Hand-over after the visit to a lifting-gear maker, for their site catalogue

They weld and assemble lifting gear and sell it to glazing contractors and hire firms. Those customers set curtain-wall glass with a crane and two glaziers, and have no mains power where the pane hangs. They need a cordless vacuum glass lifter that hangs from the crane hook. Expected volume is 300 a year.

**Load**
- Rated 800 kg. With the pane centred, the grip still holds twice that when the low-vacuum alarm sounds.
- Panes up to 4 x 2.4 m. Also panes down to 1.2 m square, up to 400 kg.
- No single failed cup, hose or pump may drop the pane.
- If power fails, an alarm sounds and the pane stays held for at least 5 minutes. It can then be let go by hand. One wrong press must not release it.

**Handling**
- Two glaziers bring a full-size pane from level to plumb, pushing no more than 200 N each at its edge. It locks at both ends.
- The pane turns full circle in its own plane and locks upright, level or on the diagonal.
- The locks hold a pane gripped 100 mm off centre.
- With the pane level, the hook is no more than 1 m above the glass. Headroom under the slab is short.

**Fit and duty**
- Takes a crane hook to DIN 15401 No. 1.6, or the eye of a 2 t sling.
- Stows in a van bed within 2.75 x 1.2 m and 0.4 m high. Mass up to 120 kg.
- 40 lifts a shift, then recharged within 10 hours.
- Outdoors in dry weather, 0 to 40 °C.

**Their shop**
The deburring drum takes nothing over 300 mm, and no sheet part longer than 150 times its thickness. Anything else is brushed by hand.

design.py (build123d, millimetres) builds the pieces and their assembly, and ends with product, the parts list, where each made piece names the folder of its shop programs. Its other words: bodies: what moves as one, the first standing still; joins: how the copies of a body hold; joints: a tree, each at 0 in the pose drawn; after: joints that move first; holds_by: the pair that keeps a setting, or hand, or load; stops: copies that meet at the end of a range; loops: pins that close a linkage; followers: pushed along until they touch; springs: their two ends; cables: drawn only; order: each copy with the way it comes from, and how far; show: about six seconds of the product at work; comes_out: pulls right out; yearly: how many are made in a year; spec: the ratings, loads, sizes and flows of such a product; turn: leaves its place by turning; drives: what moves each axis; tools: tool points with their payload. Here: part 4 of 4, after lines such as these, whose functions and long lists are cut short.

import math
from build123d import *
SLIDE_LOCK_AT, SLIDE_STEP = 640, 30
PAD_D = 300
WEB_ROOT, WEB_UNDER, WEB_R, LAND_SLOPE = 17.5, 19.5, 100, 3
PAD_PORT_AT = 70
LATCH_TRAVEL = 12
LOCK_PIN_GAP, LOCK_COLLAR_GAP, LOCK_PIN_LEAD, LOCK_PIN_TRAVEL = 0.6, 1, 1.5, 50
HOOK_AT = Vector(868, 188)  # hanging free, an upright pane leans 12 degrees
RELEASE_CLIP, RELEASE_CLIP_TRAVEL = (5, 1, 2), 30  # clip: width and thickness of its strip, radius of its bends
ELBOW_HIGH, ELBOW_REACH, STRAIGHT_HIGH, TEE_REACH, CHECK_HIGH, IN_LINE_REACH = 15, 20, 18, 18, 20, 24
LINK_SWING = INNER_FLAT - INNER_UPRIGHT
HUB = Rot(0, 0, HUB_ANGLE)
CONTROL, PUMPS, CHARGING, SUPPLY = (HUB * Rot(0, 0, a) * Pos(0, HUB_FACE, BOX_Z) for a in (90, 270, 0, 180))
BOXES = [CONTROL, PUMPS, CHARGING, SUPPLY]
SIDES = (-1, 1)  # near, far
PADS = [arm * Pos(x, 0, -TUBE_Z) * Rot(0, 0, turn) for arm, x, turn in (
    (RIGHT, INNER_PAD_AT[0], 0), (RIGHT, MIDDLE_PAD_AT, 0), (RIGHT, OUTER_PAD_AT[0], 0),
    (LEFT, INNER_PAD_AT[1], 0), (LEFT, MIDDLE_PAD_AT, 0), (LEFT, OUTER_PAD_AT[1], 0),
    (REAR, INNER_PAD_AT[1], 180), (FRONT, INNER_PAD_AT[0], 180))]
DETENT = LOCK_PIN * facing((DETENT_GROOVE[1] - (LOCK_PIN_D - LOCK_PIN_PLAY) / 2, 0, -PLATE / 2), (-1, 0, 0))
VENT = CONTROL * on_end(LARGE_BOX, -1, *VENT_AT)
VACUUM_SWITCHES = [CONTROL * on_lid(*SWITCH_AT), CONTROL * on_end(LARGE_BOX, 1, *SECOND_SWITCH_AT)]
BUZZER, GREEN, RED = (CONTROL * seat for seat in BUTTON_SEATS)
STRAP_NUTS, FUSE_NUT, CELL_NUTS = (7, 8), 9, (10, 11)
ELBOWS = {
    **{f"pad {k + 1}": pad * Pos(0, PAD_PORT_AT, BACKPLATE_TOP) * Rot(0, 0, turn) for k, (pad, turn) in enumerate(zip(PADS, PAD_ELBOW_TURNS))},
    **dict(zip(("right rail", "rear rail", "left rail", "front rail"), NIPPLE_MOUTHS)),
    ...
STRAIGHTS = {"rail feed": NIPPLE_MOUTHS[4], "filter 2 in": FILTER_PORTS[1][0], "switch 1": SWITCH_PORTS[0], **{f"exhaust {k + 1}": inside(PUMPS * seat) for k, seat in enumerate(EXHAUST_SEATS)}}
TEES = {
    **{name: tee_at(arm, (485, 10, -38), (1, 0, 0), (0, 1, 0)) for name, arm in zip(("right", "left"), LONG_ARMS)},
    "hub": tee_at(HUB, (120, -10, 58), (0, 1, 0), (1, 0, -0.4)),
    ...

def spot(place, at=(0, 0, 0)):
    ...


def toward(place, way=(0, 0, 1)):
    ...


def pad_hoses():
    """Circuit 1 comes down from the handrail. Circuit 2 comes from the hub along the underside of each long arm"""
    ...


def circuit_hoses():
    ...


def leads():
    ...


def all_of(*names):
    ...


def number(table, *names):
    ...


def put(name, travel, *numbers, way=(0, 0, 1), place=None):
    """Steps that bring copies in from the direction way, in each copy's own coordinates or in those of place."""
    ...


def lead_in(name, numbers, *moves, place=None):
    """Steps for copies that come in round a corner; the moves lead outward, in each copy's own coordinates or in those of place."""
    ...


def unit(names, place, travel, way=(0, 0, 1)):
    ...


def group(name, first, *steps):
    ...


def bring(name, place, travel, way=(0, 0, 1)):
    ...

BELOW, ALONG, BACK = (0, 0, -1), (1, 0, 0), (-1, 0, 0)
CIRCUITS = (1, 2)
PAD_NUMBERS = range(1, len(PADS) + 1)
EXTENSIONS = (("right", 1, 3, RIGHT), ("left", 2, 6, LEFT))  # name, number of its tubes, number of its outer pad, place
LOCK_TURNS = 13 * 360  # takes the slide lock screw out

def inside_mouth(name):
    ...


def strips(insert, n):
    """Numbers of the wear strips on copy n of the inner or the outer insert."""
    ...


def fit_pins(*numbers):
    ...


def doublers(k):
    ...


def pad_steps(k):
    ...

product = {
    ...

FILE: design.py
    # Supply: one 12 V rail from the 15 Ah battery through a 15 A fuse beside it, 6 A running and 20 A for a tenth of a second if both pumps start together;
    #   the 3 A charger feeds it at the charger box's terminals. Battery cable, 2 x 1.5 mm2: to the pump box's terminals, where pumps and valves have their minus.
    #   Trunk, 6 x 0.75 mm2 thin-wall (pump 1, two for plus, pump 2, vent, minus): pump box, charger box, board socket J1.
    #   The leads of pumps, valves, charger and panel parts have two to five cores each, and are drawn as one cable
    #   Pumps, 2.5 A each and 10 A stalled: each has its own 5 A fuse (F2, F3) and relay (K1, K2), which output 1 of its circuit's vacuum switch (J7, J8) pulls in
    #   while the green button (J3) is latched. A stalled pump blows its own fuse; the other pump, both gauges and the alarm go on.
    #   Valves, 0.33 A a coil: they stay as they were last set, with or without current. The suction coil lies across its circuit's pump. The vent coils are fed
    #   only while green is unlatched and red (J4) is pressed; the pads then stay open to the air, and the reserves shut, until green is latched again.
    #   Buzzer lamp (J5): output 2 of either vacuum switch, or the comparator when the rail is under 11 V. While green is latched, its second contact
    #   puts the 9 V alarm cell (J9) behind buzzer and comparator, so that a blown fuse, a cut cable or a knocked power switch sounds the alarm.
    #   The voltmeter (J6) and the controls lie behind the power switch (J2) and fuse F1.
    #   Each lead has a keyed JST plug of its own kind: J1 VH 6, J2 VH 2, J3 XH 5, J4 XH 2, J5 XH 3, J6 PH 3, J7 XH 4, J8 PH 4 and J9 PH 2 ways.
    # Air, each circuit: four pads, filter, solenoid valve, reserve tube, check valve, pump, silencer. Vacuum switch and vent check valve are on the pad side.
    #   Circuit 1, through the handrail: both outer pads and those of the short arms (3, 6, 7, 8). Circuit 2, from the hub: the inner and middle pads (1, 2, 4, 5).
    #   Each is centred on the spindle within 12 mm, so either alone carries the rated pane at 2 kN a pad; a pad holds 5.4 kN in pull and 2.7 in shear at -80 kPa.
    #   With the long arms taken off, the couplings seal and each circuit keeps two opposite pads, for 400 kg.
    "cables": pad_hoses() + circuit_hoses() + leads(),
    # Each weldment is welded, finished in line and coated before anything else goes on it.
    "order": [
        {"put": ["Hub plate-1"]},
        *put("Hub side tube", 60, way=(0, -1, 0)), *put("Socket", 80, way=(0, 0, 1), place=Pos()), *put("Reserve tube", 80, way=(0, -1, 0)), *put("Weld stud", 20), *put("Rail post", 20, way=(0, 1, 0)),
        *group("handrail", "Rail joiner-1", put("Rear handrail", 30, way=(0, 1, 0), place=HUB), put("Front handrail", 30, way=(0, -1, 0), place=HUB), put("Rail plug", 20), put("Rail nipple", 20)),
        *bring("handrail", HUB, 60),
        *put("Spindle", 100, way=BELOW), *put("Spindle screw, thread lock", 30),

        *group("yoke", "Yoke base-1", put("Yoke boss", 30), put("Latch housing", 30), put("Stop lug", 30, way=(0, 1, 0)), put("Near yoke cheek", 30), put("Far yoke cheek", 30, way=BELOW),
               put("Spindle bush", 30), put("Grease nipple", 15), put("Lock bush", 20), put("Stop ring", 60, place=HUB), fit_pins(3, 4),
               put("Latch spring", 120, way=BELOW), put("Latch plunger", 180, way=BELOW), put("Latch knob", 30)),
        *bring("yoke", HUB, 80),
        *[step for k, link in enumerate(all_of("Inner link", "Outer link")) for step in group(link.lower().replace("-", " "), link, put("Link bush", 20, 2 * k + 1, 2 * k + 2),
                                                                                          put("Pivot sleeve", 20, 2 * k + 1, 2 * k + 2) if k < 2 else [])],
        *[step for n in (1, 2) for step in bring(f"inner link {n}", HUB, 200, BACK)],
        *fit_pins(1, 2), *put("Spindle cap", 110), *put("Cap screw, thread lock", 120),
        *group("lift arm", "Lift arm tube-1", put("Arm cap", 20), put("Arm spacer", 80), put("Near arm cheek", 30), put("Far arm cheek", 30, way=BELOW), put("Fork plate", 150, way=(0, 1, 0)),
               put("Hook spool", 60, way=BELOW, place=HUB), put("Hook pin", 130), put("Hook washer", 30), put("Hook nut", 30), put("Hook clip", 35, way=BACK), put("Name plate", 10), put("Plate screw", 15)),
        *bring("lift arm", HUB, 90),
        *fit_pins(5, 6), *put("Link axle", 170),
        *[step for n, side in zip((1, 2), SIDES) for step in bring(f"outer link {n}", HUB, 25, (0, side, 0))],
        *put("Pivot washer", 15, 7, 8, 9, 10), *put("Axle screw, thread lock", 30),
        *put("Tilt lock pin", 40), *unit(["Ball plunger-1", "Plunger ball-1"], DETENT, 45),
        *[step for name, n, _, arm in EXTENSIONS for step in (
            *group(f"{name} first stage", f"Middle tube-{n}", put("Inner insert", 100, n, way=BACK), put("Weld nut", 10, n), put("Wear strip", 10, *strips("Inner insert", n))),
            *bring(f"{name} first stage", arm, 170, ALONG),
            *group(f"{name} second stage", f"Outer tube-{n}", put("Outer insert", 100, n, way=BACK), put("Wear strip", 10, *strips("Outer insert", n))), *bring(f"{name} second stage", arm, 170, ALONG))],
        *put("Socket lock screw", 80), *put("Socket lock nut", 15), *put("Slide lock screw", 20), *put("Tube plug", 25),
        *[step for k in PAD_NUMBERS for step in pad_steps(k)],
        *lead_in("Elbow fitting", number(ELBOWS, "right rail", "rear rail", "left rail", "front rail"), (0, 0, 10), (60, 0, 0), (0, 0, -250)),
        *put("Elbow fitting", 70, *number(ELBOWS, "reserve tube 1", "reserve tube 2")),
        *lead_in("Straight fitting", number(STRAIGHTS, "rail feed"), (0, 0, 10), (0, 40, 0), (0, 0, -250)),
        *group("control box", "Control box-1", doublers(0), put("Clinch nut", 20, 1, 2), lead_in("Clinch nut", (3, 4), (0, 0, -5), (0, 25, 0), (0, 0, 30), place=CONTROL), put("Standoff", 15, way=BELOW),
               put("Clinch stud", 15, *CELL_NUTS, way=BELOW), lead_in("Alarm cell", [1], (0, 0, 12), (-20, 0, 100)), put("Lock nut M4", 12, *CELL_NUTS), put("Grommet", 15), put("Cable gland", 15, 1),
               unit(["Release valve-1", "Release valve sleeve-1"], VENT, 25), put("Release clip", RELEASE_CLIP_TRAVEL, way=(0, 1, 0)), put("Gland nut", 20, 1, 7), unit(["Vacuum switch-2", "Vacuum switch display-2"], VACUUM_SWITCHES[1], 40),
               put("Elbow fitting", 15, *number(ELBOWS, "switch 2", "release")), put("Relay board", 110, way=(-0.25, 0, 1)), put("Board screw", 15)),
        *[step for n in (1, 2) for step in group(
            f"valve block {n}", f"Valve manifold-{n}", put("Solenoid valve", 20, n), put("Valve screw", 40, 2 * n - 1, 2 * n), put("Check valve", 15, n), put("Port plug", 15, n))],
        *group("pump box", "Pump box-1", doublers(1), put("Clinch nut", 20, 5, 6, 13, 14, 15, 16), lead_in("Clinch nut", (7, 8), (0, 0, -5), (0, 25, 0), (0, 0, 30), place=PUMPS), put("Clinch stud", 15, 1, 2, way=BELOW), put("Cable gland", 15, 2, 3), put("Gland nut", 15, 2, 3),
               put("Terminal block", 40, 1), put("Lock nut M4", 12, 1, 2),
               *[[{"put": [f"@valve block {n}"], "path": [[0, 0, 2], [v * 50 for v in toward(PUMPS, (-side, 0.4, 0))], [0, 0, 110]]}] for n, side in ((1, 1), (2, -1))],
               *[unit([f"Vacuum pump-{n}", f"Pump rotor-{n}"], PUMPS, 110) for n in CIRCUITS], put("Floor screw, thread lock", 15), put("Air filter", 20), put("Filter screw", 40),
               put("Elbow fitting", 15, *number(ELBOWS, "reserve 1", "sense 1", "feed 1", "reserve 2", "sense 2", "feed 2", "filter 1 in", "filter 1 out", "filter 2 out", "pump 1", "pump 2", "exhaust 1", "exhaust 2")),
               put("Straight fitting", 15, *number(STRAIGHTS, "filter 2 in", "exhaust 1", "exhaust 2")), put("Pump silencer", 15)),
        *group("charger box", "Charger box-1", doublers(2), put("Clinch nut", 10, 9, 10), put("Clinch stud", 15, 3, 4, 5, 6, way=BELOW), put("Battery charger", 110), put("Lock nut M4", 12, 5, 6),
               put("Terminal block", 40, 2), put("Lock nut M4", 12, 3, 4), put("Cable gland", 15, 4, 5), put("Gland nut", 15, 4, 5)),
        *group("battery box", "Battery box-1", doublers(3), put("Clinch nut", 10, 11, 12), put("Clinch stud", 15, *STRAP_NUTS, FUSE_NUT, way=BELOW), put("Cable gland", 15, 6), put("Gland nut", 15, 6),
               put("Fuse holder", 15), put("Lock nut M4", 12, FUSE_NUT)),
        *[step for name, box in zip(("control", "pump", "charger", "battery"), BOXES) for step in bring(f"{name} box", box, 200, (0, 1, 0))],
        *[step for k, box in enumerate(BOXES) for n, side in ((1, 1), (2, -1)) for step in lead_in("Flange nut", [2 * k + n], (0, 12, 0), (-side * 20, 5, 0), (0, 0, 80), place=box)],
        *put("Tee fitting", 200, *number(TEES, "right", "left")), *put("Tee fitting", 60, *number(TEES, "hub", "vent 1"), way=BELOW, place=Pos()), *put("Tee fitting", 300, *number(TEES, "release"), place=Pos()),
        *put("Hose coupling", 300, place=Pos()), *put("Vent check valve", 60, 1, way=BELOW, place=Pos()),
        *lead_in("Tee fitting", number(TEES, "vent 2"), (0, 30, 0), (0, 0, 100), place=CONTROL), *put("Vent check valve", 100, 2, place=Pos()),
        *put("Battery pad", 110, place=Pos()), *put("Battery", 110), *group("strap", "Battery strap-1", put("Strap liner", 100, way=BELOW)), *bring("strap", SUPPLY, 110), *put("Lock nut M4", 12, *STRAP_NUTS),
        *group("control lid", "Control lid-1", put("Buzzer lamp", 45), unit(["Suction button-1", "Suction button cap-1"], GREEN, 45), unit(["Release button-1", "Release button cap-1"], RED, 45),
               put("Panel nut", 40), put("Power switch", 25, way=BELOW), put("Switch nut", 20), unit(["Voltmeter-1", "Voltmeter display-1"], CONTROL, 30), unit(["Vacuum switch-1", "Vacuum switch display-1"], CONTROL, 40),
               put("Straight fitting", 15, *number(STRAIGHTS, "switch 1"))),
        *bring("control lid", CONTROL, 110), *lead_in("Pump lid", [1], (0, 0, 2), (0, 700, 0)), *put("Small lid", 50, 1),
        *group("battery lid", "Small lid-2", put("Lid insulator", 20)), *bring("battery lid", SUPPLY, 50), *put("Lid screw", 15), *put("Rating plate", 10),
    ],
    "show": [
        {"light": True, "seconds": 0.2},
        {"move": {"right lock screw": LOCK_TURNS, "left lock screw": LOCK_TURNS}, "seconds": 0.2},
        {"move": {"right extension": SLIDE_STEP, "left extension": SLIDE_STEP}, "seconds": 0.4},
        {"move": {"right lock screw": 0, "left lock screw": 0, "pump 1": 720, "pump 2": 720, "tilt lock": LOCK_PIN_TRAVEL}, "seconds": 0.4},
        {"move": {"tilt": LINK_SWING}, "seconds": 1.4},
        {"move": {"tilt lock": 0, "rotation latch": LATCH_TRAVEL}, "seconds": 0.3},
        {"move": {"rotation": 180}, "seconds": 1},
        {"move": {"tilt lock": LOCK_PIN_TRAVEL}, "seconds": 0.2},
        {"move": {"tilt": 0}, "seconds": 1.2},
        {"move": {"tilt lock": 0}, "seconds": 0.2},
        {"move": {"rotation": 360}, "seconds": 1.2},
        {"move": {"rotation latch": 0}, "seconds": 0.2},
    ],
    "drives": [{"joint": f"pump {n}", "by": [f"Vacuum pump-{n}", f"Pump rotor-{n}"], "rated": 0.06, "peak": 0.25, "speed": 18000} for n in CIRCUITS],
    "tools": [{"on": f"Suction cup-{k}", "at": spot(pad, (PAD_D / 2 - 2, 0, 0)), "payload_kg": 100} for k, pad in zip(PAD_NUMBERS, PADS)],
    "spec": {
        "grams": 95000, "volts": 12, "watts": 70,
        "use": "outdoor", "celsius": [0, 40],  # on site in dry weather; it is stored under cover
        "loads": [{"on": "Hook spool-1", "newtons": 8800, "way": toward(HUB, (HOOK_AT.X, 0, HOOK_AT.Y))}],
        "flows": [{"of": "air", "bar": -0.8, "in": start, "out": end, "bore": 4} for start, end in (
            (spot(PADS[0], (0, PAD_PORT_AT, WEB_UNDER + 1)), inside_mouth("pad 1")),
            (inside_mouth("right rail"), spot(STRAIGHTS["rail feed"], (0, 0, STRAIGHT_HIGH - 2))),
            (inside_mouth("feed 1"), inside_mouth("reserve 1")))],
    },
}
